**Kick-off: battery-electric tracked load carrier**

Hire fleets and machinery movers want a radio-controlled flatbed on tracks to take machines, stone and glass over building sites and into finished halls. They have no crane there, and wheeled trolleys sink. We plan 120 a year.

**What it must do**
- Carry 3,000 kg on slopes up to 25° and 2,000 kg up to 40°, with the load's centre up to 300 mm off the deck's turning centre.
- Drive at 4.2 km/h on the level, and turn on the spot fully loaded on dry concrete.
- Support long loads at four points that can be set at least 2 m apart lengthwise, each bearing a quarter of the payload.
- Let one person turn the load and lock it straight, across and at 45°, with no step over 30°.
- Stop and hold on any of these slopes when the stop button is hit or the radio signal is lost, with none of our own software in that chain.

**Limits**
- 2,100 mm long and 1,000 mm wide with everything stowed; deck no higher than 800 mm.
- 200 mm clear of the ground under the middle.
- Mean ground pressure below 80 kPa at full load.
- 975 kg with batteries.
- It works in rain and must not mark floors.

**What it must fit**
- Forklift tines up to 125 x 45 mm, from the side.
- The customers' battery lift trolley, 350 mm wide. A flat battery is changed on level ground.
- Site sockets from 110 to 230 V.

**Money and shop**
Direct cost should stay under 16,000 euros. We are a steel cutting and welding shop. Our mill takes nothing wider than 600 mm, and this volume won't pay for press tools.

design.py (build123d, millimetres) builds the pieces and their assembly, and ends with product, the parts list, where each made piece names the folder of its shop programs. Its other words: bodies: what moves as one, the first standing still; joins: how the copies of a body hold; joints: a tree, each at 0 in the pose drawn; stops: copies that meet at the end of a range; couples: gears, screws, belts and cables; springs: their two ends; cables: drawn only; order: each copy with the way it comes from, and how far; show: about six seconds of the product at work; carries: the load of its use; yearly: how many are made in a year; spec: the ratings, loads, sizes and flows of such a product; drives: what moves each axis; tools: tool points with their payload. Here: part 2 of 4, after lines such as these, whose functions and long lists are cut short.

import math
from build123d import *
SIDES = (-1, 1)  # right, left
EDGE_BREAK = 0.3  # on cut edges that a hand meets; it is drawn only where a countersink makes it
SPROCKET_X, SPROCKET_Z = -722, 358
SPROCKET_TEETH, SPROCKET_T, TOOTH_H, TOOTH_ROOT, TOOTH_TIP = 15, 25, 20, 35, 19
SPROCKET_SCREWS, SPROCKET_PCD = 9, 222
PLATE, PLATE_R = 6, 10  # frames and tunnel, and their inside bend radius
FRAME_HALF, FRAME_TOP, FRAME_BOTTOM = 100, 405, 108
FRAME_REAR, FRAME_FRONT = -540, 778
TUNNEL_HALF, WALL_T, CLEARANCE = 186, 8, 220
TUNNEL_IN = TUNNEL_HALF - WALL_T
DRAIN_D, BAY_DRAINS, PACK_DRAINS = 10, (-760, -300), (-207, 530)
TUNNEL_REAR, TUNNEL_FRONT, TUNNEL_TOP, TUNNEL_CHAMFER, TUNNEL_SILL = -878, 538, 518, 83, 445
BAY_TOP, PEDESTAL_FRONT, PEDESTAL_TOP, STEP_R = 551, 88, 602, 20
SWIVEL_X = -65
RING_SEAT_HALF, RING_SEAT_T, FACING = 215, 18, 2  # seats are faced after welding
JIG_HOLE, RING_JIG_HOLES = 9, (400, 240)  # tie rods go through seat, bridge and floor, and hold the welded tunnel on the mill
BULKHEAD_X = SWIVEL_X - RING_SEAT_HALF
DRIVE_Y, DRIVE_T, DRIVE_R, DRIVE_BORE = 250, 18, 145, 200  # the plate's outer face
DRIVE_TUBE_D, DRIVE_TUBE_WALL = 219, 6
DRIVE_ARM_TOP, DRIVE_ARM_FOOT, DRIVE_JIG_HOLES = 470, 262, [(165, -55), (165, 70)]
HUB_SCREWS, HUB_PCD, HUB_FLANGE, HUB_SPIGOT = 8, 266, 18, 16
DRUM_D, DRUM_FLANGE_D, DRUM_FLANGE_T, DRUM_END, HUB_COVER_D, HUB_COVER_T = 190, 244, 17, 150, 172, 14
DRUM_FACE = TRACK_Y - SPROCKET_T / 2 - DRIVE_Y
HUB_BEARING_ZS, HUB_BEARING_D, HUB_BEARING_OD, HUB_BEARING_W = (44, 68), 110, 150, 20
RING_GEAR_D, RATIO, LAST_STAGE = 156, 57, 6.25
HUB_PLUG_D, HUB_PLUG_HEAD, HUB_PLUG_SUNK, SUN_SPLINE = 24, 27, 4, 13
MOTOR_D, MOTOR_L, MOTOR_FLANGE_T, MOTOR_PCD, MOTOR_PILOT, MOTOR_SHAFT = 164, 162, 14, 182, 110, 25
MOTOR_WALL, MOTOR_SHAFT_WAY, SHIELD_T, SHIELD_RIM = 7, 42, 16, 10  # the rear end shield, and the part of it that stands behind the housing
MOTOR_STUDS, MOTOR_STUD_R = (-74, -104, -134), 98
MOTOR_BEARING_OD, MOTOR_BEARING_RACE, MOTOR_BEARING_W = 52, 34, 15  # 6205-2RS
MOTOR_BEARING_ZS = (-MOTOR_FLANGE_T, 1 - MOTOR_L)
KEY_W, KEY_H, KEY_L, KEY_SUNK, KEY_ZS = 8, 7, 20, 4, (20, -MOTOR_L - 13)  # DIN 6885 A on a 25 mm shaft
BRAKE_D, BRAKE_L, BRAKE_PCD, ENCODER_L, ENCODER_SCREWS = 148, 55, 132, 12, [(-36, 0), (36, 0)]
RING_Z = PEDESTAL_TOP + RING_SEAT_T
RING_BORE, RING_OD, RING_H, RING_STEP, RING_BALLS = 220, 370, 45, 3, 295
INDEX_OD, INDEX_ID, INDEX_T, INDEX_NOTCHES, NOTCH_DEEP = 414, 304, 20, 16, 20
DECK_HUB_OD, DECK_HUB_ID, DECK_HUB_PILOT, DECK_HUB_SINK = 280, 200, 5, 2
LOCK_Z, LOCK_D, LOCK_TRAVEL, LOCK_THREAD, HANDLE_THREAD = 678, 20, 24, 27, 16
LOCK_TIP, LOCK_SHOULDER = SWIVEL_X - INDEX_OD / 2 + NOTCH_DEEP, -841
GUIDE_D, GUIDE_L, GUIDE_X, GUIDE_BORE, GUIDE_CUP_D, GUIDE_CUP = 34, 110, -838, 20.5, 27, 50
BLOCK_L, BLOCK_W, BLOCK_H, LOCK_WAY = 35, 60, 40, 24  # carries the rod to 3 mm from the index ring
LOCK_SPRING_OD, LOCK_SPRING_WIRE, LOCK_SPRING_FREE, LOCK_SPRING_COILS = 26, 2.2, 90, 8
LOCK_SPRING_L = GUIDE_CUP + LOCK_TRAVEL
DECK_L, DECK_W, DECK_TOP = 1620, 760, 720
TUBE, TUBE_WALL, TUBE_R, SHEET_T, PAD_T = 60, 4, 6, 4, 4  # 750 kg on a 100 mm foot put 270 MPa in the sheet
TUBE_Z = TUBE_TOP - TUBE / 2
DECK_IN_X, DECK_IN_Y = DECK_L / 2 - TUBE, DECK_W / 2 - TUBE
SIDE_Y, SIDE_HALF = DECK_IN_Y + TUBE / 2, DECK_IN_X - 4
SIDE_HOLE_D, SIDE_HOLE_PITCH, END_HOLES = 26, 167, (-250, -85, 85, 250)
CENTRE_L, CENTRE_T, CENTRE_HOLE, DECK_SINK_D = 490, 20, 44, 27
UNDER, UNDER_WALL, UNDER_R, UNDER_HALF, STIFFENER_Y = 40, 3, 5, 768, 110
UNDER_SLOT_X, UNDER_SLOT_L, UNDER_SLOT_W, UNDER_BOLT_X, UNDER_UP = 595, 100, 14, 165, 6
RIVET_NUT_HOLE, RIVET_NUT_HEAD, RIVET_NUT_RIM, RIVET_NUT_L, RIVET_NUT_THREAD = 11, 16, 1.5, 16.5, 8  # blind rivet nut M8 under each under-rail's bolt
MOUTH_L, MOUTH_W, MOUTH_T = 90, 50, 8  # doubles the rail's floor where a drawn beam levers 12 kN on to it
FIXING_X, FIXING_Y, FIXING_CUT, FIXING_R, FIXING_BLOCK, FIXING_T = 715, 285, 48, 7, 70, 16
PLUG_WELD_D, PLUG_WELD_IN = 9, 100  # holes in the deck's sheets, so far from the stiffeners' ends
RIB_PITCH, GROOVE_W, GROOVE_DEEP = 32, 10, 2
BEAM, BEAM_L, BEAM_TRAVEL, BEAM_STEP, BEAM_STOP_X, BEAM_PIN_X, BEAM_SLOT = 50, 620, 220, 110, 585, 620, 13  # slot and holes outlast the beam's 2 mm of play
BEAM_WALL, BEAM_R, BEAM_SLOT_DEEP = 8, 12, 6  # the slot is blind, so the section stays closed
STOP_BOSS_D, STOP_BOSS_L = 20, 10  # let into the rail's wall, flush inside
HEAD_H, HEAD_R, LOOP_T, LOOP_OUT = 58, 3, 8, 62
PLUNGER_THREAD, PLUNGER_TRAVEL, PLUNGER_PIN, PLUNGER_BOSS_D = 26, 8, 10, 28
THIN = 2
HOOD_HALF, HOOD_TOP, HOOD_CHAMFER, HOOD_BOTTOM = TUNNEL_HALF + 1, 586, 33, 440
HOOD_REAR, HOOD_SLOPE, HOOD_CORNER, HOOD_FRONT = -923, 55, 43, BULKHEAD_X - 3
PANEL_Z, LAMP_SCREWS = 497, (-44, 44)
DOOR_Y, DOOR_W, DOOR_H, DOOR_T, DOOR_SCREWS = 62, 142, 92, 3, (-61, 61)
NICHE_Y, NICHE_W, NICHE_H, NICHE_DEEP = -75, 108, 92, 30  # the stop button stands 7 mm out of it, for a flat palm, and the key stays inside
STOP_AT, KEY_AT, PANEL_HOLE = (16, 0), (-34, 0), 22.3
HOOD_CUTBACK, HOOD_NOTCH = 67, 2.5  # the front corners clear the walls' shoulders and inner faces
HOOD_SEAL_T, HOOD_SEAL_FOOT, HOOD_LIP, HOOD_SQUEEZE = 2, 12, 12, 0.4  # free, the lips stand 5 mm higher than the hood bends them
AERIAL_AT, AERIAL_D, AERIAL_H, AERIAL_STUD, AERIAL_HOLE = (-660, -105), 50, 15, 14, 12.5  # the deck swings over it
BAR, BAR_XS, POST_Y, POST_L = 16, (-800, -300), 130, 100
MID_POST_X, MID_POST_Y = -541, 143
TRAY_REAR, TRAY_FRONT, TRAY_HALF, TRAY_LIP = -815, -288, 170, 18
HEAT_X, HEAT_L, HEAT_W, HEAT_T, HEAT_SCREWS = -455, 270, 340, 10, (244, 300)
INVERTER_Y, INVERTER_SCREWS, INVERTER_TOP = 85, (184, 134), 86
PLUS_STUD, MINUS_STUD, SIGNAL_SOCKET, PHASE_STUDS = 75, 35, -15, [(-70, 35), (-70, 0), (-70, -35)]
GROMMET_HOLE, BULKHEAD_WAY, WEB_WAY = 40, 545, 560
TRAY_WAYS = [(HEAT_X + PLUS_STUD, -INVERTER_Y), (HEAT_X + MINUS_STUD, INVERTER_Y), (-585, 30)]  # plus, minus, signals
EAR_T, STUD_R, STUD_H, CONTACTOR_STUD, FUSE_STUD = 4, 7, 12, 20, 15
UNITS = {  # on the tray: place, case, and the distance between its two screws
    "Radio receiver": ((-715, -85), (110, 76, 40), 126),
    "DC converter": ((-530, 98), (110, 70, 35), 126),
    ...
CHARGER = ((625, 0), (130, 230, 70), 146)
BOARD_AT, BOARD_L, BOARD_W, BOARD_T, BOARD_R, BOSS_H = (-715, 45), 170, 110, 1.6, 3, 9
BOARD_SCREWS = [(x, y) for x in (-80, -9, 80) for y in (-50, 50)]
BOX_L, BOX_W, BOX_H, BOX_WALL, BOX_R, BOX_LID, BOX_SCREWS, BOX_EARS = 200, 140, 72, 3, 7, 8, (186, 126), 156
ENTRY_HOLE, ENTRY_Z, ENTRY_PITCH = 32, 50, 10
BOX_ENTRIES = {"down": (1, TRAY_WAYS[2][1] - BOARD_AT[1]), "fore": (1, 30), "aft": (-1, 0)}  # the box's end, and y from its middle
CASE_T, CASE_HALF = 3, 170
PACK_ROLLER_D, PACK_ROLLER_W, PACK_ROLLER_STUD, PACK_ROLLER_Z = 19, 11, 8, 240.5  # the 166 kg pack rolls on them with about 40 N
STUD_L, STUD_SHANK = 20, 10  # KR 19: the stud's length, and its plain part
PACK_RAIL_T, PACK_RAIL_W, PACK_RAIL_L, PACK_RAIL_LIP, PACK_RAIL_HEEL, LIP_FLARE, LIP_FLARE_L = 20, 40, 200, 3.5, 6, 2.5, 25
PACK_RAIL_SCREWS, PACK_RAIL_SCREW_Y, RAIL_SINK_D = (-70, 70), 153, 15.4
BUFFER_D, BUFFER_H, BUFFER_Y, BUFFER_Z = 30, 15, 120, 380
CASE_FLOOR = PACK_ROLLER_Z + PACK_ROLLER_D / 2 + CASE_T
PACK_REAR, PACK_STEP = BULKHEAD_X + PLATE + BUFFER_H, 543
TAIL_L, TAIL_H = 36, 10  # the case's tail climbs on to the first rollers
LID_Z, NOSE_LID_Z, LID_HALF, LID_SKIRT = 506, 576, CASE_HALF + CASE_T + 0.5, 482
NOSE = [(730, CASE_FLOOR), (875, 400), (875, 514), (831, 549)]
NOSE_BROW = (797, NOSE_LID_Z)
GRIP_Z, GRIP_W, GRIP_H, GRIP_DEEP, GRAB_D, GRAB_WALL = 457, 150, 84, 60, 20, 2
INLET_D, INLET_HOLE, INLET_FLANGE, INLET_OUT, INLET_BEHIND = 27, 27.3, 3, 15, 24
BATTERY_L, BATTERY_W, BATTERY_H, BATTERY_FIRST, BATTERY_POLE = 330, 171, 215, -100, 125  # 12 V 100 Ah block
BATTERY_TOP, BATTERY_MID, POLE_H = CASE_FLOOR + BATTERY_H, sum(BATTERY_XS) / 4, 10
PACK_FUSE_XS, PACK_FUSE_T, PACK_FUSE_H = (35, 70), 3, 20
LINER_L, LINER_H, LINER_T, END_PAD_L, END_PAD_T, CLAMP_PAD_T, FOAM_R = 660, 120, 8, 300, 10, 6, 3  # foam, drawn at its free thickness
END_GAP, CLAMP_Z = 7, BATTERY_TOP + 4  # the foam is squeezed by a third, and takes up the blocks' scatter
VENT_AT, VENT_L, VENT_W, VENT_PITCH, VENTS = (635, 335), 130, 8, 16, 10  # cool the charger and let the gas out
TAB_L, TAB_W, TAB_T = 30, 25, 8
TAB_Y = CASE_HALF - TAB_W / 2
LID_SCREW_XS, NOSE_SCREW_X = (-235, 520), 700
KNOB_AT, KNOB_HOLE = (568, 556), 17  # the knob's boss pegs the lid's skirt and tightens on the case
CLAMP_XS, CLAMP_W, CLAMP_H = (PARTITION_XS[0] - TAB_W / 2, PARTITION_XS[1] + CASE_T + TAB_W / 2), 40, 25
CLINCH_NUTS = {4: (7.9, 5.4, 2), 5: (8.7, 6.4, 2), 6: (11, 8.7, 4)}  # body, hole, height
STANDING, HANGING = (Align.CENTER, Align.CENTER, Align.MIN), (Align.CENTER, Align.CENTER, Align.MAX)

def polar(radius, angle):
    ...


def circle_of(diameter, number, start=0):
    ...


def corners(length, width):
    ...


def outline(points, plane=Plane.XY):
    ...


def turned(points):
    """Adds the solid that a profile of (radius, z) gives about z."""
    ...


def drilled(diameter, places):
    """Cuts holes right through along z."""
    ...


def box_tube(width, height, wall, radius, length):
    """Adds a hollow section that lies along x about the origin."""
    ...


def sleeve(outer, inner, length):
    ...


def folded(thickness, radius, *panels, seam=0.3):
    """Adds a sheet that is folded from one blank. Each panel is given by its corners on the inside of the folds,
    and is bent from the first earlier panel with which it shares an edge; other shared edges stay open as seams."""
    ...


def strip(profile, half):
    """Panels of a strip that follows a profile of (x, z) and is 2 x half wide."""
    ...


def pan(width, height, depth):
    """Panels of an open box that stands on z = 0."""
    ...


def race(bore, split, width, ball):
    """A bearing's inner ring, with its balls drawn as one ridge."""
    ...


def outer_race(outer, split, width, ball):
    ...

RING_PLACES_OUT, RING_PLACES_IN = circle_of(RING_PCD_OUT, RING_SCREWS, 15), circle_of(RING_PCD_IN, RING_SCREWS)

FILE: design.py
def make_drive_tube():
    return sleeve(DRIVE_TUBE_D, DRIVE_TUBE_D - 2 * DRIVE_TUBE_WALL, DRIVE_Y - DRIVE_T - TUNNEL_HALF)


HUB_PLACES = circle_of(HUB_PCD, HUB_SCREWS, 22.5)


def make_right_drive_plate():
    """The sprocket's axis is its origin; its arm reaches forward to the track frame."""
    reach = FRAME_REAR - SPROCKET_X
    with BuildPart() as plate:
        with BuildSketch():
            Circle(DRIVE_R)
            Polygon(polar(DRIVE_R, -72), (reach, DRIVE_ARM_FOOT - SPROCKET_Z), (reach, DRIVE_ARM_TOP - SPROCKET_Z), polar(DRIVE_R, 78), align=None)
        extrude(amount=DRIVE_T + FACING)
        with Locations((0, 0, DRIVE_T)):
            Box(2 * DRIVE_R + 2, 2 * DRIVE_R + 2, FACING, align=STANDING, mode=Mode.SUBTRACT)
        drilled(DRIVE_BORE, [(0, 0)])  # H8 for the hub's spigot
        drilled(12, HUB_PLACES)  # M12
        drilled(JIG_HOLE, DRIVE_JIG_HOLES)
    return plate.part


def make_left_drive_plate():
    with BuildPart() as plate:
        add(mirror(make_right_drive_plate(), about=Plane.YZ, mode=Mode.PRIVATE))
    return plate.part


def make_drive_gusset():
    """Stands on the frame's top between the tunnel and the drive plate; x is the machine's y."""
    with BuildPart() as gusset:
        extrude(outline([(TUNNEL_HALF, FRAME_TOP), (DRIVE_Y + 60, FRAME_TOP), (DRIVE_Y + 60, FRAME_TOP + 10), (DRIVE_Y, DRIVE_ARM_TOP), (TUNNEL_HALF, DRIVE_ARM_TOP)]), amount=PLATE)
    return gusset.part


# ================================================================ Track drive: bought hub, motor, brake and encoder; z points outwards, y up

MOTOR_PLACES, BRAKE_PLACES = circle_of(MOTOR_PCD, 4, 45), circle_of(BRAKE_PCD, 3, 30)


def planets(sun, low, high):
    """Adds three planets between a sun and the ring gear, drawn at their pitch circles."""
    with Locations(*[(x, y, low) for x, y in circle_of((RING_GEAR_D + sun) / 2, 3)]):
        Cylinder((RING_GEAR_D - sun) / 4 - 0.5, high - low, align=STANDING)


def keyway(low, high):
    """Cuts a hub's keyway on the +y side of its bore."""
    with Locations((0, MOTOR_SHAFT / 2, low)):
        Box(KEY_W, 2 * (KEY_H - KEY_SUNK + 0.3), high - low, align=STANDING, mode=Mode.SUBTRACT)


def make_shaft_key():
    with BuildPart() as key:
        with BuildSketch(Plane.XZ):
            SlotOverall(KEY_L, KEY_W, rotation=90)
        extrude(amount=-KEY_H)
    return key.part


def make_hub_spindle():
    """The fixed part: spigot, flange, bearing journal and the last stage's carrier."""
    r, spigot = HUB_BEARING_D / 2, DRIVE_BORE / 2 - 0.03
    with BuildPart() as spindle:
        turned([(23, 4 - HUB_SPIGOT), (MOTOR_PILOT / 2, 4 - HUB_SPIGOT), (MOTOR_PILOT / 2, -HUB_SPIGOT), (spigot - 1, -HUB_SPIGOT), (spigot, 1 - HUB_SPIGOT), (spigot, 0), (DRIVE_R - 2, 0),
                (DRIVE_R - 2, HUB_FLANGE), (r + 8, HUB_FLANGE), (r + 8, HUB_BEARING_ZS[0]), (r, HUB_BEARING_ZS[0]), (r, 94), (23, 94)])
        planets(RING_GEAR_D / LAST_STAGE, 94, 120)
        drilled(13.5, HUB_PLACES)
        with Locations(*[(x, y, -HUB_SPIGOT) for x, y in MOTOR_PLACES]):
            Cylinder(8 / 2, 22, align=STANDING, mode=Mode.SUBTRACT)  # M8
    return spindle.part


def make_hub_drum():
    r, flange, seat = DRUM_D / 2 - 0.03, DRUM_FLANGE_D / 2, HUB_BEARING_OD / 2
    with BuildPart() as drum:
        turned([(83, HUB_FLANGE + 3), (r, HUB_FLANGE + 3), (r, DRUM_FACE - DRUM_FLANGE_T), (flange, DRUM_FACE - DRUM_FLANGE_T), (flange, DRUM_FACE), (r, DRUM_FACE), (r, DRUM_FACE + SPROCKET_T + 6),
                (r - 2, DRUM_FACE + SPROCKET_T + 10), (r - 2, DRUM_END - 3), (r - 5, DRUM_END), (RING_GEAR_D / 2, DRUM_END), (RING_GEAR_D / 2, 91), (seat, 91), (seat, 40), (83, 40)])
        drilled(12, circle_of(SPROCKET_PCD, SPROCKET_SCREWS))  # M12
    return drum.part


def make_hub_cover():
    with BuildPart() as cover:
        Cylinder(HUB_COVER_D / 2, HUB_COVER_T, align=STANDING)
        fillet(cover.edges().group_by(Axis.Z)[-1], 6)
        with BuildSketch(Plane.XY.offset(HUB_COVER_T)):
            Circle(HUB_COVER_D / 2 - 8)
            Circle(HUB_COVER_D / 2 - 10, mode=Mode.SUBTRACT)  # the line inside the rim
        extrude(amount=-1.5, mode=Mode.SUBTRACT)
        with BuildSketch(Plane.XY.offset(HUB_COVER_T)):
            with Locations((62, 0)):
                Circle(13)
                Circle(10, mode=Mode.SUBTRACT)  # the oil plug, sunk
                RegularPolygon(4, 6, major_radius=False)
        extrude(amount=-5, mode=Mode.SUBTRACT)
        with Locations((0, 0, HUB_COVER_T)):
            CounterBoreHole(HUB_PLUG_D / 2, HUB_PLUG_HEAD / 2 + 1.5, HUB_PLUG_SUNK)  # M24 x 1.5
    return cover.part


def make_hub_plug():
    """Keeps the sun shaft in. With the plug out and the shaft drawn, the track runs free of motor and brake, for towing."""
    r, head, seat = HUB_PLUG_D / 2, HUB_PLUG_HEAD / 2, HUB_COVER_T - HUB_PLUG_SUNK
    with BuildPart() as plug:
        turned([(0, 0), (r, 0), (r, seat), (head, seat), (head, HUB_COVER_T - 1), (head - 1, HUB_COVER_T), (0, HUB_COVER_T)])
        hex_socket(8, HUB_COVER_T, 7)
    return plug.part


def make_hub_first_stage():
    """The first stage's carrier, with the last stage's hollow sun."""
    with BuildPart() as carrier:
        turned([(8.05, 95), (RING_GEAR_D / LAST_STAGE / 2, 95), (RING_GEAR_D / LAST_STAGE / 2, 120.2), (64, 120.2), (64, 129), (8.05, 129)])
        planets(22, 129, DRUM_END - 0.2)
    return carrier.part


def make_hub_coupling():
    # Its spline for the sun shaft is drawn as a hexagon
    with BuildPart() as coupling:
        turned([(MOTOR_SHAFT / 2, -8), (20, -8), (20, 26), (12, 34), (0, 34), (0, 16.2), (MOTOR_SHAFT / 2, 16.2)])
        keyway(-8, 16.2)
        hex_socket(SUN_SPLINE + 0.06, 34, 16)
    return coupling.part


def make_hub_sun_shaft():
    with BuildPart() as shaft:
        turned([(0, 34.5), (8, 34.5), (8, 130), (11, 130), (11, DRUM_END - 0.3), (0, DRUM_END - 0.3)])
        with BuildSketch(Plane.XY.offset(18)):
            RegularPolygon(SUN_SPLINE / 2, 6, major_radius=False)
        extrude(amount=17)
    return shaft.part


def make_hub_bearing_inner_ring():
    return race(HUB_BEARING_D, 128, HUB_BEARING_W, 6)


def make_hub_bearing_outer_ring():
    return outer_race(HUB_BEARING_OD, 128, HUB_BEARING_W, 6)


def make_hub_face_seal():
    return sleeve(165.8, 146, 40 - HUB_FLANGE - 0.1)


def make_motor_housing():
    """Its flange bears on z = 0."""
    r, shaft, seat = MOTOR_D / 2, MOTOR_SHAFT_WAY / 2, MOTOR_BEARING_OD / 2
    front, rear = MOTOR_BEARING_ZS[0] + MOTOR_BEARING_W, SHIELD_RIM - MOTOR_L
    with BuildPart() as housing:
        turned([(shaft, 4), (MOTOR_PILOT / 2 - 0.02, 4), (MOTOR_PILOT / 2 - 0.02, 0), (DRIVE_BORE / 2 - 1, 0), (DRIVE_BORE / 2 - 1, -MOTOR_FLANGE_T), (r, -MOTOR_FLANGE_T), (r, rear),
                (r - MOTOR_WALL, rear), (r - MOTOR_WALL, -MOTOR_FLANGE_T), (seat, -MOTOR_FLANGE_T), (seat, front), (shaft, front)])
        with Locations(*[Location((0, 0, -MOTOR_FLANGE_T), (0, 0, a + b)) * Pos(r + 3, 0, 0) for a in (0, 180, 270) for b in (-27, -9, 9, 27)]):
            Box(12, 4, MOTOR_L - MOTOR_FLANGE_T - SHIELD_RIM, align=HANGING)  # cooling fins
        with Locations((0, r + 2, MOTOR_STUDS[1])):
            Box(26, 12, 90)  # terminal board
        with Locations(*[Location((0, MOTOR_STUD_R, z), (-90, 0, 0)) for z in MOTOR_STUDS]):
            Cylinder(4, 10, align=HANGING)
        drilled(9, MOTOR_PLACES)
    return housing.part


def make_motor_end_shield():
    """Cast iron, because the brake's disc rubs on its outer face at z = 0. It is spigoted in the housing and holds the rear bearing."""
    r, shaft, seat, shoulder = MOTOR_D / 2, MOTOR_SHAFT_WAY / 2, MOTOR_BEARING_OD / 2, MOTOR_L + MOTOR_BEARING_ZS[1]
    with BuildPart() as shield:
        turned([(shaft, 0), (r, 0), (r, SHIELD_RIM), (r - MOTOR_WALL, SHIELD_RIM), (r - MOTOR_WALL, SHIELD_T), (seat, SHIELD_T), (seat, shoulder), (shaft, shoulder)])
        with Locations(*BRAKE_PLACES):
            Cylinder(6 / 2, 13, align=STANDING, mode=Mode.SUBTRACT)  # M6
    return shield.part


def make_motor_stator():
    r = MOTOR_D / 2 - MOTOR_WALL
    with BuildPart() as stator:
        turned([(48.5, -34), (53, -34), (53, -18), (r - 5, -18), (r - 5, -34), (r, -34), (r, -126), (r - 5, -126), (r - 5, -142), (53, -142), (53, -126), (48.5, -126)])  # pack and winding heads
    return stator.part


def make_motor_rotor():
    r, tail, key = MOTOR_SHAFT / 2, -MOTOR_L - BRAKE_L, make_shaft_key()
    with BuildPart() as rotor:
        turned([(0, 32), (r, 32), (r, -MOTOR_FLANGE_T), (r + 4, -MOTOR_FLANGE_T), (r + 4, -34), (48, -34), (48, -126), (r + 4, -126), (r + 4, SHIELD_T - MOTOR_L), (r, SHIELD_T - MOTOR_L),
                (r, tail + 20), (5, tail + 20), (5, tail - 8), (0, tail - 8)])
        with Locations(*[(0, r - KEY_SUNK, z) for z in KEY_ZS]):
            add(key, mode=Mode.SUBTRACT)
    return rotor.part


def make_motor_bearing_inner_ring():
    return race(MOTOR_SHAFT, MOTOR_BEARING_RACE, MOTOR_BEARING_W, 4)


def make_motor_bearing_outer_ring():
    return outer_race(MOTOR_BEARING_OD, MOTOR_BEARING_RACE, MOTOR_BEARING_W, 4)


def make_brake_body():
    """Coil, armature and three spacer sleeves; it bolts to the motor's tail at z = 0."""
    with BuildPart() as body:
        turned([(22, -10.1), (BRAKE_D / 2, -10.1), (BRAKE_D / 2, -18), (BRAKE_D / 2 - 2, -18), (BRAKE_D / 2 - 2, -19), (BRAKE_D / 2, -19), (BRAKE_D / 2, -BRAKE_L), (22, -BRAKE_L)])
        with Locations(*BRAKE_PLACES):
            Cylinder(11 / 2, 11, align=HANGING)
        drilled(6.4, BRAKE_PLACES)
        with Locations(*[(x, y, -BRAKE_L) for x, y in ENCODER_SCREWS]):
            Cylinder(4 / 2, 11, align=STANDING, mode=Mode.SUBTRACT)  # M4
    return body.part


def make_brake_disc():
    with BuildPart() as disc:
        turned([(MOTOR_SHAFT / 2, -0.1), (59, -0.1), (59, -10), (21, -10), (21, -25), (MOTOR_SHAFT / 2, -25)])
        keyway(-25, 0)
    return disc.part


def make_encoder():
    with BuildPart() as encoder:
        Cylinder(29, ENCODER_L, align=HANGING)
        with Locations((0, 32, -ENCODER_L / 2)):
            Box(16, 12, ENCODER_L - 2)  # keyed socket
        with BuildSketch():
            SlotCenterToCenter(2 * ENCODER_SCREWS[1][0], 12)
        extrude(amount=-EAR_T)
        drilled(4.5, ENCODER_SCREWS)
        Cylinder(5.2, ENCODER_L - 2, align=HANGING, mode=Mode.SUBTRACT)
    return encoder.part


# ================================================================ Slewing ring and lock

def make_slewing_outer_ring():
    with BuildPart() as ring:
        add(outer_race(RING_OD, RING_BALLS, RING_H, 10))
        drilled(13.5, RING_PLACES_OUT)
    return ring.part


def make_slewing_inner_ring():
    r, mid, top = RING_BALLS / 2, RING_H / 2, RING_H + RING_STEP
    with BuildPart() as ring:
        turned([(RING_BORE / 2, RING_STEP), (r, RING_STEP), (r, mid - 10), (r + 10, mid), (r, mid + 10), (r, top), (RING_BORE / 2, top)])
        drilled(12, RING_PLACES_IN)  # M12
    return ring.part


def make_index_ring():
    r, half = INDEX_OD / 2, LOCK_D / 2 + 0.3
    with BuildPart() as ring:
        with BuildSketch():
            Circle(r)
            Circle(INDEX_ID / 2, mode=Mode.SUBTRACT)
            with PolarLocations(0, INDEX_NOTCHES):
                Polygon((r - NOTCH_DEEP, -half), (r - 3, -half), (r + 1, -half - 4), (r + 1, half + 4), (r - 3, half), (r - NOTCH_DEEP, half), align=None, mode=Mode.SUBTRACT)
        extrude(amount=INDEX_T)
        drilled(13.5, RING_PLACES_OUT)
    return ring.part


DECK_HUB_Z = RING_Z + RING_H + RING_STEP
DECK_HUB_H = DECK_TOP - CENTRE_T + DECK_HUB_SINK - DECK_HUB_Z


def make_deck_hub():
    pilot, r = RING_BORE / 2 - 0.05, DECK_HUB_OD / 2
    with BuildPart() as hub:
        turned([(DECK_HUB_ID / 2, -DECK_HUB_PILOT), (pilot - 1, -DECK_HUB_PILOT), (pilot, 1 - DECK_HUB_PILOT), (pilot, 0), (r, 0), (r, DECK_HUB_H - 0.5), (r - 0.5, DECK_HUB_H), (DECK_HUB_ID / 2, DECK_HUB_H)])
        drilled(13.5, RING_PLACES_IN)
    return hub.part


def make_lock_guide():
    r = GUIDE_D / 2 - 0.1
    with BuildPart() as guide:
        turned([(GUIDE_BORE / 2, 0), (r - 1, 0), (r, 1), (r, GUIDE_L), (GUIDE_CUP_D / 2, GUIDE_L), (GUIDE_CUP_D / 2, GUIDE_L - GUIDE_CUP), (GUIDE_BORE / 2, GUIDE_L - GUIDE_CUP)])
    return guide.part


def make_lock_block():
    """Hangs under the centre plate, whose underside is z = 0. A full load 300 mm off centre on 25 degrees puts 19 kN on the rod."""
    with BuildPart() as block:
        Box(BLOCK_L, BLOCK_W, BLOCK_H, align=HANGING)
        with Locations(Location((0, 0, LOCK_Z - DECK_TOP + CENTRE_T), (0, 90, 0))):
            Cylinder(GUIDE_BORE / 2, BLOCK_L, mode=Mode.SUBTRACT)
    return block.part


LOCK_L = LOCK_TIP - LOCK_SHOULDER


def make_lock_rod():
    r = LOCK_D / 2
    with BuildPart() as rod:
        turned([(0, -LOCK_THREAD), (5, -LOCK_THREAD), (6, 1 - LOCK_THREAD), (6, -4), (4.7, -4), (4.7, 0), (r, 0), (r, LOCK_L - 2), (r - 2, LOCK_L), (0, LOCK_L)])  # M12 with a relief
    return rod.part


def make_lock_spring():
    return sleeve(LOCK_SPRING_OD, LOCK_SPRING_OD - 2 * LOCK_SPRING_WIRE, LOCK_SPRING_L)


def make_set_collar():
    with BuildPart() as collar:
        add(sleeve(32, LOCK_D + 0.04, 14))
        with Locations(Location((0, 0, 7), (0, 90, 0))):
            Cylinder(6 / 2, 20, align=STANDING, mode=Mode.SUBTRACT)  # M6
    return collar.part


def make_t_handle():
    with BuildPart() as handle:
        Cylinder(10, 32, align=HANGING)
        with BuildSketch(Plane.XZ) as bar:
            Polygon((-40, -42), (-40, -31), (-10, -26), (10, -26), (40, -31), (40, -42), (0, -45), align=None)
            fillet(bar.vertices().filter_by(lambda v: abs(v.X) > 30), 4)
        extrude(amount=8, both=True)
        Cylinder(12 / 2, HANDLE_THREAD + 3, align=HANGING, mode=Mode.SUBTRACT)  # M12
    return handle.part


# ================================================================ Deck; tubes lie along x, and their outer wall faces +y

def wall_holes(diameter, xs, side=1, z=0):
    """Cuts holes in one wall of a tube."""
    with Locations(*[Location((x, 0, z), (-90 * side, 0, 0)) for x in xs]):
        Cylinder(diameter / 2, TUBE, align=STANDING, mode=Mode.SUBTRACT)


def open_holes(xs):
    """Cuts holes in a tube's outer wall, with their edges broken for the fingers."""
    with Locations(*[Location((x, TUBE / 2, 0), (-90, 0, 0)) for x in xs]):
        CounterSinkHole(SIDE_HOLE_D / 2, SIDE_HOLE_D / 2 + EDGE_BREAK, TUBE / 2, 90)


SIDE_HOLES = [k * SIDE_HOLE_PITCH for k in range(-4, 5)]
END_L = 2 * DECK_IN_Y - 4
STIFFENER_ENDS = [(-DECK_IN_X, SWIVEL_X - CENTRE_L / 2 - TUBE), (SWIVEL_X + CENTRE_L / 2 + TUBE, DECK_IN_X)]


def make_side_rail():
    with BuildPart() as rail:
        box_tube(TUBE, TUBE, TUBE_WALL, TUBE_R, 2 * SIDE_HALF)
        open_holes(SIDE_HOLES)
        wall_holes(STOP_BOSS_D, (-BEAM_STOP_X, BEAM_STOP_X))
        wall_holes(17, (-BEAM_PIN_X, BEAM_PIN_X), -1)
    return rail.part


def cross_member(length, holes=(), lock=0):
    with BuildPart() as tube:
        box_tube(TUBE, TUBE, TUBE_WALL, TUBE_R, length)
        if holes:
            open_holes(holes)
        for side in SIDES if lock else ():
            wall_holes(lock, [0], side, LOCK_Z - TUBE_Z)
    return tube.part


def make_rear_end_tube():
    return cross_member(END_L, END_HOLES, lock=GUIDE_D)


def make_front_end_tube():
    return cross_member(END_L, END_HOLES)


def make_rear_cross_tube():
    return cross_member(2 * DECK_IN_Y, lock=LOCK_WAY)


def make_front_cross_tube():
    return cross_member(2 * DECK_IN_Y)


def light_tube(height, length):
    with BuildPart() as tube:
        box_tube(UNDER, height, UNDER_WALL, UNDER_R, length)
    return tube.part


def make_under_rail():
    with BuildPart() as rail:
        box_tube(UNDER, UNDER, UNDER_WALL, UNDER_R, 2 * UNDER_HALF)
        with BuildSketch(Plane.XZ):
            with Locations(*[(way * UNDER_SLOT_X, UNDER_UP) for way in SIDES]):
                SlotOverall(UNDER_SLOT_L, UNDER_SLOT_W)
            with Locations((UNDER_BOLT_X, UNDER_UP)):
                Circle(RIVET_NUT_HOLE / 2)  # through both walls, so that one rail suits either side
        extrude(amount=UNDER, both=True, mode=Mode.SUBTRACT)
    return rail.part


def make_rail_doubler():
    with BuildPart() as plate:
        Box(MOUTH_L, MOUTH_W, MOUTH_T, align=HANGING)
    return plate.part


def make_rear_stiffener():
    return light_tube(TUBE, STIFFENER_ENDS[0][1] - STIFFENER_ENDS[0][0])


def make_front_stiffener():
    return light_tube(TUBE, STIFFENER_ENDS[1][1] - STIFFENER_ENDS[1][0])


def make_centre_plate():
    with BuildPart() as plate:
        Box(CENTRE_L, 2 * DECK_IN_Y, CENTRE_T, align=HANGING)
        with BuildSketch():
            with Locations(*[(0, s * FIXING_Y) for s in SIDES]):
                RectangleRounded(FIXING_CUT, FIXING_CUT, FIXING_R)
        extrude(amount=FIXING_T - CENTRE_T, mode=Mode.SUBTRACT)
        drilled(16, [(0, s * FIXING_Y) for s in SIDES])  # M16
        drilled(CENTRE_HOLE, [(0, 0)])
        with Locations(*RING_PLACES_IN):
            CounterSinkHole(13.5 / 2, DECK_SINK_D / 2, counter_sink_angle=90)  # ISO 10642 M12
        with Locations((0, 0, -CENTRE_T)):
            Cylinder(DECK_HUB_OD / 2 + 0.1, DECK_HUB_SINK, align=STANDING, mode=Mode.SUBTRACT)  # register for the hub
    return plate.part


def deck_field(way, inset):
    """The deck's top from the centre plate to one end, clear of the beam heads and the fixing points."""
    start, end, neck = SWIVEL_X + way * (CENTRE_L / 2 + 1), way * (DECK_L / 2 - inset), way * (SIDE_HALF - 2)
    wide, narrow = DECK_W / 2 - inset, END_L / 2 - 2
    with BuildSketch() as field:
        Polygon((start, -wide), (neck, -wide), (neck, -narrow), (end, -narrow), (end, narrow), (neck, narrow), (neck, wide), (start, wide), align=None)
        with Locations(*[(way * FIXING_X, s * FIXING_Y) for s in SIDES]):
            RectangleRounded(FIXING_CUT, FIXING_CUT, FIXING_R, mode=Mode.SUBTRACT)
    return field.sketch


def plug_welds(way):
    rear, front = STIFFENER_ENDS[way > 0]
    return [(x, s * STIFFENER_Y) for x in (rear + PLUG_WELD_IN, front - PLUG_WELD_IN) for s in SIDES]


def deck_sheet(way):
    with BuildPart() as sheet:
        extrude(deck_field(way, 10), amount=SHEET_T, dir=(0, 0, 1))
        drilled(PLUG_WELD_D, plug_welds(way))
    return sheet.part


def pad_grooves(way):
    start = SWIVEL_X + way * CENTRE_L / 2
    return [start + way * k * RIB_PITCH for k in range(1, int((DECK_L / 2 - 24 - way * start) / RIB_PITCH) + 1)]


def deck_pad(way):
    with BuildPart() as pad:
        extrude(deck_field(way, 12), amount=PAD_T, dir=(0, 0, 1))
        with Locations(*[(x, 0, PAD_T) for x in pad_grooves(way)]):
            Box(GROOVE_W, DECK_W, GROOVE_DEEP, align=HANGING, mode=Mode.SUBTRACT)
    return pad.part

def make_rear_sheet():
    return deck_sheet(-1)


def make_front_sheet():
    return deck_sheet(1)


def make_rear_pad():
    return deck_pad(-1)


def make_front_pad():
    return deck_pad(1)


def make_fixing_block():
    with BuildPart() as block:
        Box(FIXING_BLOCK, FIXING_BLOCK, FIXING_T, align=STANDING)
        drilled(16, [(0, 0)])  # M16
    return block.part


BEAM_MID = DECK_IN_X - BEAM_L / 2
BEAM_HOLES = [BEAM_PIN_X - BEAM_MID - k * BEAM_STEP for k in range(BEAM_TRAVEL // BEAM_STEP + 1)]
BEAM_SLOT_X, BEAM_SLOT_L = BEAM_STOP_X - BEAM_MID - BEAM_TRAVEL / 2, BEAM_TRAVEL + 10


def make_beam_tube():
    """Drawn right out, it bears a quarter of the rated load, 750 kg, on its head."""
    with BuildPart() as tube:
        box_tube(BEAM, BEAM, BEAM_WALL, BEAM_R, BEAM_L)
        with BuildSketch(Plane.XZ.offset(-BEAM / 2)):
            with Locations((BEAM_SLOT_X, 0)):
                SlotOverall(BEAM_SLOT_L, BEAM_SLOT)  # the stop bolt runs in it
        extrude(amount=BEAM_SLOT_DEEP, mode=Mode.SUBTRACT)
        wall_holes(BEAM_SLOT, BEAM_HOLES, -1)
    return tube.part


def make_beam_head():
    with BuildPart() as head:
        with BuildSketch():
            RectangleRounded(TUBE, TUBE, HEAD_R)
        extrude(amount=HEAD_H)
        drilled(20, [(0, 0)])  # M20 for a load pad
    return head.part


def make_beam_loop():
    with BuildPart() as loop:
        with BuildSketch() as flat:
            with Locations((LOOP_OUT / 2, 0)):
                Rectangle(TUBE + LOOP_OUT, TUBE)
            fillet(flat.vertices().group_by(Axis.X)[-1], 20)
            with Locations(((TUBE + LOOP_OUT) / 2 - 2, 0)):
                RectangleRounded(LOOP_OUT - 20, TUBE - 24, 10, mode=Mode.SUBTRACT)
        extrude(amount=LOOP_T)
    return loop.part


def make_stop_boss():
    return sleeve(STOP_BOSS_D, 10, STOP_BOSS_L)  # M10


def make_plunger_boss():
    return sleeve(PLUNGER_BOSS_D, 16, PLUNGER_THREAD - TUBE_WALL)  # M16 x 1.5


def make_plunger_body():
    with BuildPart() as body:
        Cylinder(16 / 2, PLUNGER_THREAD, align=HANGING)
        with BuildSketch():
            RegularPolygon(19 / 2, 6, major_radius=False)
        extrude(amount=8)
        drilled(PLUNGER_PIN + 0.06, [(0, 0)])
    return body.part


def make_plunger_pin():
    r, tip = PLUNGER_PIN / 2, -PLUNGER_THREAD - PLUNGER_TRAVEL
    with BuildPart() as pin:
        with BuildSketch(Plane.XZ):
            with BuildLine():
                Polyline((0, 37.3), (0, tip), (r - 0.8, tip), (r, tip + 0.8), (r, 8.3), (9.6, 8.3))
                RadiusArc((9.6, 8.3), (14.5, 24), 22)
                ThreePointArc((14.5, 24), (15.5, 27), (14.5, 30.5))
                RadiusArc((14.5, 30.5), (0, 37.3), -19)
            make_face()
        revolve(axis=Axis.Z)
    return pin.part


# ================================================================ Hood and electrics

POST_PLACES, MID_POST_PLACES = [(x, s * POST_Y) for x in BAR_XS for s in SIDES], [(MID_POST_X, s * MID_POST_Y) for s in SIDES]
PANEL = Plane((HOOD_REAR - THIN, 0, PANEL_Z), x_dir=(0, -1, 0), z_dir=(-1, 0, 0))  # the hood's rear face, seen from behind
LAMP_FACES = [Plane((HOOD_REAR + HOOD_CORNER / 2, s * (HOOD_HALF - HOOD_CORNER / 2), PANEL_Z), x_dir=(-s, -1, 0), z_dir=(-1, s, 0)).offset(THIN) for s in SIDES]


def make_hood():
    """One blank."""
    # Its seams, like those of the other folded boxes, are welded shut and ground, but drawn open
    edge, crown, brow, cheek = HOOD_TOP - HOOD_CHAMFER, HOOD_HALF - HOOD_CHAMFER, HOOD_REAR + HOOD_SLOPE, HOOD_REAR + HOOD_CORNER
    rise = HOOD_CORNER / (HOOD_SLOPE + HOOD_CHAMFER)  # how far up the ridge the lamp's facet reaches
    fall = TUNNEL_IN - HOOD_NOTCH - crown  # how far down the chamfer reaches between the walls' shoulders
    notch = {s: [(x, s * (crown + fall), HOOD_TOP - fall) for x in (HOOD_FRONT - HOOD_CUTBACK * fall / HOOD_CHAMFER, HOOD_FRONT)] for s in SIDES}
    tip, ridge, peak, front, back, side, foot, tail = ({s: (x, s * y, z) for s in SIDES} for x, y, z in (
        (HOOD_FRONT, crown, HOOD_TOP), (brow, crown, HOOD_TOP), (HOOD_REAR + rise * HOOD_SLOPE, HOOD_HALF - rise * HOOD_CHAMFER, edge + rise * HOOD_CHAMFER),
        (HOOD_REAR, HOOD_HALF - HOOD_CORNER, edge), (HOOD_REAR, HOOD_HALF - HOOD_CORNER, HOOD_BOTTOM), (cheek, HOOD_HALF, edge), (cheek, HOOD_HALF, HOOD_BOTTOM), (-770, HOOD_HALF, edge)))
    with BuildPart() as hood:
        folded(THIN, THIN, [tip[-1], tip[1], ridge[1], ridge[-1]],
               [ridge[-1], ridge[1], peak[1], front[1], front[-1], peak[-1]],
               [front[-1], front[1], back[1], back[-1]],
               *[[tip[s], ridge[s], peak[s], side[s], tail[s], (HOOD_FRONT - HOOD_CUTBACK, s * HOOD_HALF, edge), *notch[s]] for s in SIDES],
               *[[front[s], back[s], foot[s], side[s], peak[s]] for s in SIDES],
               *[[side[s], tail[s], (-770, s * HOOD_HALF, 492), (-838, s * HOOD_HALF, HOOD_BOTTOM), foot[s]] for s in SIDES])
        with Locations(*[(x, y, HOOD_TOP) for x, y in POST_PLACES + MID_POST_PLACES]):
            Cylinder(6.6 / 2, 3 * THIN, mode=Mode.SUBTRACT)
        with Locations((*AERIAL_AT, HOOD_TOP)):
            Cylinder(AERIAL_HOLE / 2, 3 * THIN, mode=Mode.SUBTRACT)
        with BuildSketch(PANEL):
            with Locations((-NICHE_Y, 0)):
                RectangleRounded(NICHE_W - 4, NICHE_H - 4, 4)
            with Locations((-DOOR_Y, 0)):
                RectangleRounded(DOOR_W - 42, DOOR_H - 20, 6)
                with Locations(*[(x, 0) for x in DOOR_SCREWS]):
                    Circle(CLINCH_NUTS[5][1] / 2)
        extrude(amount=-THIN, mode=Mode.SUBTRACT)
        with BuildSketch(*LAMP_FACES):
            Circle(6)
            with Locations(*[(0, z) for z in LAMP_SCREWS]):
                Circle(CLINCH_NUTS[4][1] / 2)
        extrude(amount=-THIN, mode=Mode.SUBTRACT)
    return hood.part


def under_hood(y, depth=0):
    """A point on the top of a lip that the hood's chamfer presses, or so far under it."""
    return y, HOOD_TOP + (HOOD_SQUEEZE - depth) * math.sqrt(2) - (y - HOOD_HALF + HOOD_CHAMFER)


def make_side_seal():
    """Its foot is glued along the inside of a wall, from the rear edge to the bulkhead; its lip lies under the hood's chamfer."""
    inner, tip, foot = TUNNEL_IN - HOOD_SEAL_T, TUNNEL_IN - HOOD_LIP, BAY_TOP - HOOD_SEAL_FOOT
    section = [(inner, foot), (TUNNEL_IN, foot), under_hood(TUNNEL_IN), under_hood(tip), under_hood(tip, HOOD_SEAL_T), under_hood(inner, HOOD_SEAL_T)]
    with BuildPart() as seal:
        extrude(outline(section, Plane.YZ), amount=(BULKHEAD_X - TUNNEL_REAR) / 2, both=True)
    return seal.part


def make_front_seal():
    """Its foot is glued on the bulkhead, at z = 0, between the side seals; its lip lies under the hood's front edge."""
    def edge(depth):
        half = [under_hood(HOOD_HALF - HOOD_CHAMFER + (HOOD_SQUEEZE - depth) * math.tan(math.radians(22.5)), depth), under_hood(TUNNEL_IN - HOOD_LIP, depth)]
        return [(-y, z) for y, z in reversed(half)] + half

    with BuildPart() as seal:
        for depth, reach in ((HOOD_SEAL_FOOT, HOOD_SEAL_T), (HOOD_SEAL_T, HOOD_LIP)):
            extrude(outline(edge(depth) + edge(0)[::-1]), amount=reach, dir=(0, 0, -1))
    return seal.part


def make_aerial():
    with BuildPart() as aerial:
        Cylinder(AERIAL_D / 2, AERIAL_H, align=STANDING)
        fillet(aerial.edges().group_by(Axis.Z)[-1], 10)
        Cylinder(12 / 2, AERIAL_STUD, align=HANGING)  # M12
    return aerial.part


def make_splash_plate():
    """Closes the hood from below, behind the tunnel"""
    rear, front, narrow = HOOD_REAR, HOOD_REAR + HOOD_CORNER, HOOD_HALF - HOOD_CORNER
    with BuildPart() as plate:
        with BuildSketch() as flat:
            Polygon((rear, -narrow), (front, -HOOD_HALF), (front, HOOD_HALF), (rear, narrow), align=None)
            fillet(flat.vertices(), 3)
        extrude(amount=THIN)
    return plate.part


def make_switch_niche():
    with BuildPart() as niche:
        folded(THIN, THIN, *pan(NICHE_W, NICHE_H, NICHE_DEEP))
        drilled(PANEL_HOLE, [STOP_AT, KEY_AT])
    return niche.part


def make_service_door():
    with BuildPart() as door:
        with BuildSketch():
            RectangleRounded(DOOR_W, DOOR_H, 6)
        extrude(amount=DOOR_T)
        drilled(5.5, [(x, 0) for x in DOOR_SCREWS])
    return door.part


def make_lamp():
    with BuildPart() as lamp:
        with BuildSketch():
            SlotOverall(108, 30, rotation=90)
        extrude(amount=8)
        with BuildSketch(Plane.XY.offset(8)):
            RectangleRounded(22, 72, 7)
        extrude(amount=7)
        fillet(lamp.edges().group_by(Axis.Z)[-1], 5)
        drilled(4.5, [(0, z) for z in LAMP_SCREWS])
    return lamp.part


def panel_switch(collar):
    """Adds the collar and barrel of a 22 mm switch, whose panel's face is z = 0."""
    Cylinder(29.5 / 2, collar, align=STANDING)
    Cylinder(22 / 2, 13, align=HANGING)


def make_stop_button():
    with BuildPart() as button:
        panel_switch(11)
        Cylinder(9, 22, align=STANDING)
        with Locations((0, 0, 20)):
            Cylinder(20, 19, align=STANDING)
        fillet(button.edges().group_by(Axis.Z)[-1], 9)
    return button.part


def make_key_switch():
    with BuildPart() as switch:
        panel_switch(9)
        with BuildSketch(Plane.YZ):
            with Locations((0, 11)):
                Rectangle(8, 8)
            with Locations((0, 21)):
                RectangleRounded(24, 18, 7)
        extrude(amount=1, both=True)
    return switch.part


def make_contact_block():
    """With the fixing ring that screws on to the barrel behind the panel."""
    with BuildPart() as block:
        with Locations((0, 0, -THIN)):
            Cylinder(29 / 2, 12, align=HANGING)
            with Locations((0, 0, -12)):
                Box(20, 38, 33, align=HANGING)
            Cylinder(22 / 2, 11.5, align=HANGING, mode=Mode.SUBTRACT)
    return block.part


def unit_screws(unit):
    (x, y), _, span = unit
    return [(x + s * span / 2, y) for s in SIDES]


UNIT_PLACES = [place for unit in UNITS.values() for place in unit_screws(unit)] + [(BOARD_AT[0], BOARD_AT[1] + s * BOX_EARS / 2) for s in SIDES]


def make_tray():
    base = strip([(TRAY_REAR, 0), (TRAY_FRONT, 0)], TRAY_HALF)[0]
    with BuildPart() as tray:
        folded(THIN, THIN, base, *[[(x, s * TRAY_HALF, z) for x, z in ((TRAY_REAR, 0), (TRAY_FRONT, 0), (TRAY_FRONT, TRAY_LIP), (TRAY_REAR, TRAY_LIP))] for s in SIDES])
        drilled(6.6, POST_PLACES)
        drilled(GROMMET_HOLE, TRAY_WAYS)
        drilled(CLINCH_NUTS[5][1], UNIT_PLACES)
        drilled(CLINCH_NUTS[6][1], MID_POST_PLACES)
    return tray.part


INVERTER_PLACES = [(x, s * INVERTER_Y + y) for s in SIDES for x, y in corners(*INVERTER_SCREWS)]


def make_heat_plate():
    with BuildPart() as plate:
        with BuildSketch():
            RectangleRounded(HEAT_L, HEAT_W, 10)
        extrude(amount=HEAT_T)
        drilled(6.6, corners(*HEAT_SCREWS))
        drilled(6, INVERTER_PLACES)  # M6
    return plate.part


def make_inverter():
    with BuildPart() as inverter:
        Box(200, 150, 8, align=STANDING)
        with BuildSketch() as case:
            Rectangle(196, 146)
            chamfer(case.vertices(), 22)
        extrude(amount=INVERTER_TOP - 14)
        with Locations((PLUS_STUD, 0), (MINUS_STUD, 0), *PHASE_STUDS):
            Cylinder(STUD_R, INVERTER_TOP, align=STANDING)
        with Locations((SIGNAL_SOCKET, 0)):
            Box(26, 48, INVERTER_TOP, align=STANDING)  # keyed
        drilled(6.6, corners(*INVERTER_SCREWS))
    return inverter.part


def boxed_unit(unit, studs=(), radius=5):
    """A bought unit: its case, two ears along x, and terminal studs or a keyed socket on top."""
    _, (length, width, height), span = unit
    with BuildPart() as case:
        with BuildSketch():
            RectangleRounded(length, width, radius)
        extrude(amount=height)
        with BuildSketch():
            SlotCenterToCenter(span, 16)
        extrude(amount=EAR_T)
        drilled(5.5, [(s * span / 2, 0) for s in SIDES])
        with Locations(*studs or [(0, 0)]):
            Cylinder(STUD_R, height + STUD_H, align=STANDING) if studs else Box(18, 28, height + STUD_H, align=STANDING)
    return case.part


def make_radio_receiver():
    return boxed_unit(UNITS["Radio receiver"])


def make_dc_converter():
    return boxed_unit(UNITS["DC converter"])


def make_tilt_sensor():
    return boxed_unit(UNITS["Tilt sensor"])


def make_horn():
    return boxed_unit(UNITS["Horn"], radius=24)


def make_main_contactor():
    return boxed_unit(UNITS["Main contactor"], [(0, s * CONTACTOR_STUD) for s in SIDES])


def make_control_fuse():
    return boxed_unit(UNITS["Control fuse"], [(s * FUSE_STUD, 0) for s in SIDES])


def make_charger():
    return boxed_unit(CHARGER)


def make_control_board():
    with BuildPart() as board:
        with BuildSketch():
            RectangleRounded(BOARD_L, BOARD_W, BOARD_R)
        extrude(amount=BOARD_T)
        drilled(3.2, BOARD_SCREWS)
    return board.part


ENTRIES = [Location((way * BOX_L / 2, y, ENTRY_Z), (0, 90 * way, 0)) for way, y in BOX_ENTRIES.values()]  # on the box, z outwards


def make_control_box():
    with BuildPart() as box:
        with BuildSketch():
            RectangleRounded(BOX_L, BOX_W, BOX_R)
        extrude(amount=BOX_H)
        with BuildSketch(Plane.XY.offset(BOX_WALL)):
            RectangleRounded(BOX_L - 2 * BOX_WALL, BOX_W - 2 * BOX_WALL, BOX_R - BOX_WALL)
            with Locations(*corners(*BOX_SCREWS)):
                Circle(6, mode=Mode.SUBTRACT)  # posts for the lid's screws
        extrude(amount=BOX_H, mode=Mode.SUBTRACT)
        with BuildSketch():
            SlotCenterToCenter(BOX_EARS, 16, rotation=90)
        extrude(amount=EAR_T)
        drilled(5.5, [(0, s * BOX_EARS / 2) for s in SIDES])
        with Locations(*[(x, y, BOSS_H) for x, y in BOARD_SCREWS]):
            Cylinder(7 / 2, BOSS_H, align=HANGING)
            Hole(3 / 2, 7)  # M3
        with Locations(*[(x, y, BOX_H) for x, y in corners(*BOX_SCREWS)]):
            Hole(4 / 2, 12)  # M4
        with Locations(*ENTRIES):
            Hole(ENTRY_HOLE / 2, BOX_WALL)
    return box.part


def make_box_lid():
    """Its gasket is drawn as one with it."""
    with BuildPart() as lid:
        with BuildSketch():
            RectangleRounded(BOX_L, BOX_W, BOX_R)
        extrude(amount=BOX_LID)
        with BuildSketch():
            RectangleRounded(BOX_L - 2 * BOX_WALL, BOX_W - 2 * BOX_WALL, BOX_R - BOX_WALL)
            with Locations(*corners(*BOX_SCREWS)):
                Circle(6, mode=Mode.SUBTRACT)
        extrude(amount=BOX_LID - BOX_WALL, mode=Mode.SUBTRACT)
        drilled(4.5, corners(*BOX_SCREWS))
    return lid.part


def make_cable_entry():
    """The box's wall lies behind z = 0; a membrane closes on each of its four leads."""
    r = ENTRY_HOLE / 2
    with BuildPart() as entry:
        turned([(0, 3), (r + 2, 3), (r + 3, 0), (r, 0), (r, -BOX_WALL), (r + 2, -BOX_WALL), (r, -BOX_WALL - 3), (0, -BOX_WALL - 3)])
        drilled(6.2, corners(ENTRY_PITCH, ENTRY_PITCH))
    return entry.part


def make_hood_post():
    with BuildPart() as post:
        with BuildSketch():
            RegularPolygon(13 / 2, 6, major_radius=False)
        extrude(amount=POST_L)
        Cylinder(6 / 2, 12, align=HANGING)
        with Locations((0, 0, POST_L)):
            Hole(6 / 2, 14)
    return post.part


def grommet(panel):
    """The panel lies from z = 0 to its thickness."""
    r = GROMMET_HOLE / 2
    with BuildPart() as ring:
        turned([(r - 4, -2.2), (r + 3, -2.2), (r + 4, 0), (r, 0), (r, panel), (r + 4, panel), (r + 3, panel + 2.2), (r - 4, panel + 2.2)])
    return ring.part


# ================================================================ Battery pack

PACK_RAIL_BACK = TUNNEL_IN - 0.5
PACK_RAIL_STRIP = [(PACK_RAIL_BACK - y, z) for y, z in ((PACK_RAIL_W, 0), (PACK_RAIL_HEEL, 0), (0, PACK_RAIL_HEEL), (0, 2 * PACK_RAIL_T), (PACK_RAIL_W, 2 * PACK_RAIL_T))]
LIP_LINE = [(way * (PACK_RAIL_L / 2 - x), PACK_RAIL_BACK - PACK_RAIL_LIP + y) for way, x, y in ((1, 0, LIP_FLARE), (1, LIP_FLARE_L, 0), (-1, LIP_FLARE_L, 0), (-1, 0, LIP_FLARE))]


def make_pack_rail():
    """An angle of polyethylene between two rollers: its flared lip guides the case, and its bevelled heel clears the floor's weld."""
    with BuildPart() as rail:
        extrude(outline(PACK_RAIL_STRIP, Plane.YZ), amount=PACK_RAIL_L / 2, both=True)
        extrude(outline(LIP_LINE + [(way * PACK_RAIL_L / 2, 0) for way in SIDES], Plane.XY.offset(PACK_RAIL_T)), amount=PACK_RAIL_T, dir=(0, 0, 1), mode=Mode.SUBTRACT)
        with Locations(*[(x, PACK_RAIL_SCREW_Y, PACK_RAIL_T) for x in PACK_RAIL_SCREWS]):
            CounterSinkHole(6.6 / 2, RAIL_SINK_D / 2, counter_sink_angle=90)  # the head lies 1 mm under the face
    return rail.part


def make_roller_stud():
    """A cam follower's stud; its shoulder bears on the wall at z = 0."""
    r, head = PACK_ROLLER_STUD / 2, -PACK_ROLLER_W - 0.65
    with BuildPart() as stud:
        turned([(0, head - 0.6), (7.5, head - 0.6), (7.5, head), (5, head), (5, -0.55), (7.5, -0.55), (7.5, 0), (r, 0), (r, STUD_L - 1), (r - 0.7, STUD_L), (0, STUD_L)])
        hex_socket(4, head + 3, 4)
    return stud.part


def make_pack_roller():
    with BuildPart() as ring:
        with Locations((0, 0, -0.6)):
            Cylinder(PACK_ROLLER_D / 2, PACK_ROLLER_W, align=HANGING)
        drilled(10.06, [(0, 0)])
    return ring.part


def make_pack_buffer():
    with BuildPart() as buffer:
        turned([(0, -20), (8 / 2, -20), (8 / 2, 0), (BUFFER_D / 2, 0), (BUFFER_D / 2, 2), (BUFFER_D / 2 - 2, BUFFER_H), (0, BUFFER_H)])
    return buffer.part


PACK_TOP, NOSE_TOP = LID_Z - 2, NOSE_LID_Z - 2


def make_pack_shell():
    """Back, floor and nose of the battery case."""
    back = PACK_REAR + CASE_T
    with BuildPart() as shell:
        folded(CASE_T, CASE_T, *strip([(back, PACK_TOP), (back, CASE_FLOOR + TAIL_H), (back + TAIL_L, CASE_FLOOR), *NOSE[:3], (NOSE[3][0] + 2, NOSE[3][1] - 2)], CASE_HALF))
        drilled(CLINCH_NUTS[5][1], unit_screws(CHARGER))
        drilled(DRAIN_D, [(x, s * POST_Y) for x in PACK_DRAINS for s in SIDES])
        with BuildSketch(GRIP.offset(GRIP_DEEP)):
            RectangleRounded(GRIP_W - 4, GRIP_H - 4, 6)
        extrude(amount=CASE_T, mode=Mode.SUBTRACT)
    return shell.part


def make_pack_side():
    foot = CASE_FLOOR - CASE_T
    with BuildPart() as side:
        extrude(outline([(PACK_REAR, foot + TAIL_H + 1), (PACK_REAR + CASE_T + TAIL_L, foot), (NOSE[0][0] + 2, foot), *[(x + CASE_T, z + k) for (x, z), k in zip(NOSE[1:3], (-2, 2))], (NOSE[3][0], NOSE[3][1] + 2),
                         (NOSE_BROW[0] - 1, NOSE_TOP), (PACK_STEP, NOSE_TOP), (PACK_STEP, PACK_TOP), (PACK_REAR, PACK_TOP)]), amount=CASE_T)
        drilled(CLINCH_NUTS[6][1], [KNOB_AT])
        with BuildSketch():
            with Locations(VENT_AT), GridLocations(VENT_PITCH, 0, VENTS, 1):
                SlotOverall(VENT_L, VENT_W, rotation=90)
        extrude(amount=CASE_T, mode=Mode.SUBTRACT)
    return side.part


def make_pack_partition():
    with BuildPart() as wall:
        with BuildSketch() as flat:
            with Locations((0, (CASE_FLOOR + CLAMP_Z) / 2)):
                Rectangle(2 * CASE_HALF, CLAMP_Z - CASE_FLOOR)
            chamfer(flat.vertices().group_by(Axis.Y)[0], 2 * CASE_T)  # clears the beads
        extrude(amount=CASE_T)
    return wall.part


def foam(length, width, thickness):
    with BuildPart() as pad:
        with BuildSketch():
            RectangleRounded(length, width, FOAM_R)
        extrude(amount=thickness)
    return pad.part


def make_battery_liner():
    return foam(LINER_L, LINER_H, LINER_T)


def make_end_pad():
    return foam(END_PAD_L, LINER_H, END_PAD_T)


def make_clamp_pad():
    return foam(LINER_L, CLAMP_W - 2 * CASE_T, CLAMP_PAD_T)


GRIP = Plane((NOSE[1][0] - GRIP_DEEP, 0, GRIP_Z), x_dir=(0, 1, 0), z_dir=(1, 0, 0))  # the floor of the grip pocket
INLET_AT, EARTH_AT, GRAB_AT = (0, -20), (40, -20), (20, GRIP_DEEP - 14)


def make_grip_pocket():
    with BuildPart() as pocket:
        folded(THIN, THIN, *pan(GRIP_W, GRIP_H, GRIP_DEEP))
        drilled(INLET_HOLE, [INLET_AT])
        drilled(5, [EARTH_AT])  # for a clinch stud
    return pocket.part


def make_grab_bar():
    return sleeve(GRAB_D, GRAB_D - 2 * GRAB_WALL, GRIP_W)


def make_charging_inlet():
    """Its flange seals on the pocket's floor at z = 0, and its leads are potted into its back."""
    r = INLET_D / 2
    with BuildPart() as inlet:
        turned([(0, -INLET_BEHIND), (r - 3, -INLET_BEHIND), (r - 3, -14), (r, -14), (r, 0), (r + 4, 0), (r + 4, INLET_FLANGE), (r, INLET_FLANGE), (r, INLET_OUT), (r - 3, INLET_OUT), (r - 3, 0), (0, 0)])
        with Locations(*circle_of(11, 3, 90)):
            Cylinder(1.2, INLET_OUT - 4, align=STANDING)  # earth, live and neutral
    return inlet.part


def make_inlet_cap():
    r, top = INLET_D / 2, INLET_OUT + 4
    with BuildPart() as cap:
        turned([(r, INLET_FLANGE + 1), (r + 3, INLET_FLANGE + 1), (r + 3, top - 1), (r + 2, top), (0, top), (0, INLET_OUT), (r, INLET_OUT)])
    return cap.part


def make_earth_stud():
    with BuildPart() as stud:
        turned([(0, 0), (5 / 2, 0), (5 / 2, 11.4), (1.9, 12), (0, 12)])
    return stud.part


def make_earth_nut():
    with BuildPart() as nut:
        Cylinder(11.8 / 2, 1, align=STANDING)
        with BuildSketch():
            RegularPolygon(8 / 2, 6, major_radius=False)
        extrude(amount=5)
        drilled(5, [(0, 0)])
    return nut.part


def make_screw_tab():
    with BuildPart() as tab:
        Box(TAB_L, TAB_W, TAB_T, align=HANGING)
        drilled(6, [(0, 0)])  # M6
    return tab.part


def make_battery_clamp():
    """A channel; the inside of its floor is z = 0."""
    rear, front, half = CLAMP_XS[0] - 12, CLAMP_XS[1] + 12, CLAMP_W / 2
    with BuildPart() as clamp:
        folded(CASE_T, CASE_T, strip([(rear, 0), (front, 0)], half)[0], *[[(x, s * half, z) for x, z in ((rear, 0), (front, 0), (front, CLAMP_H), (rear, CLAMP_H))] for s in SIDES])
        drilled(6.6, [(x, 0) for x in CLAMP_XS])
    return clamp.part


def make_battery():
    with BuildPart() as battery:
        Box(BATTERY_W, BATTERY_L, BATTERY_H, align=STANDING)
        fillet(battery.edges().filter_by(Axis.Z), 6)
        with Locations(*[(0, s * BATTERY_POLE) for s in SIDES]):
            Cylinder(9, BATTERY_H + POLE_H, align=STANDING)  # plus is at -y
            with Locations((0, 0, BATTERY_H + POLE_H)):
                Hole(8 / 2, 15)  # M8
    return battery.part


def make_pack_fuse():
    """A bar on the pack's plus pole, with a cube fuse and a stud for the charger and for the main lead."""
    with BuildPart() as holder:
        with BuildSketch():
            with Locations((PACK_FUSE_XS[1] / 2, 0)):
                RectangleRounded(PACK_FUSE_XS[1] + 26, 26, 4)
        extrude(amount=PACK_FUSE_T)
        with Locations(*[(x, 0) for x in PACK_FUSE_XS]):
            Box(22, 22, 13, align=STANDING)
            Cylinder(4, PACK_FUSE_H, align=STANDING)
        drilled(8.5, [(0, 0)])
    return holder.part


LID_PLACES = [(x, s * TAB_Y) for x in LID_SCREW_XS for s in SIDES]
NOSE_LID_PLACES = [(NOSE_SCREW_X, s * TAB_Y) for s in SIDES]
NOSE_LID_REAR, LID_WAYS = PACK_STEP - 1, (-26, 26)


def make_pack_lid():
    front = NOSE_LID_REAR - THIN - 1
    with BuildPart() as lid:
        folded(THIN, THIN, strip([(PACK_REAR, LID_Z), (front, LID_Z)], LID_HALF)[0],
               *[[(x, s * LID_HALF, z) for x, z in ((PACK_REAR, LID_Z), (front, LID_Z), (front, LID_SKIRT), (PACK_REAR, LID_SKIRT))] for s in SIDES])
        drilled(6.6, LID_PLACES)
    return lid.part
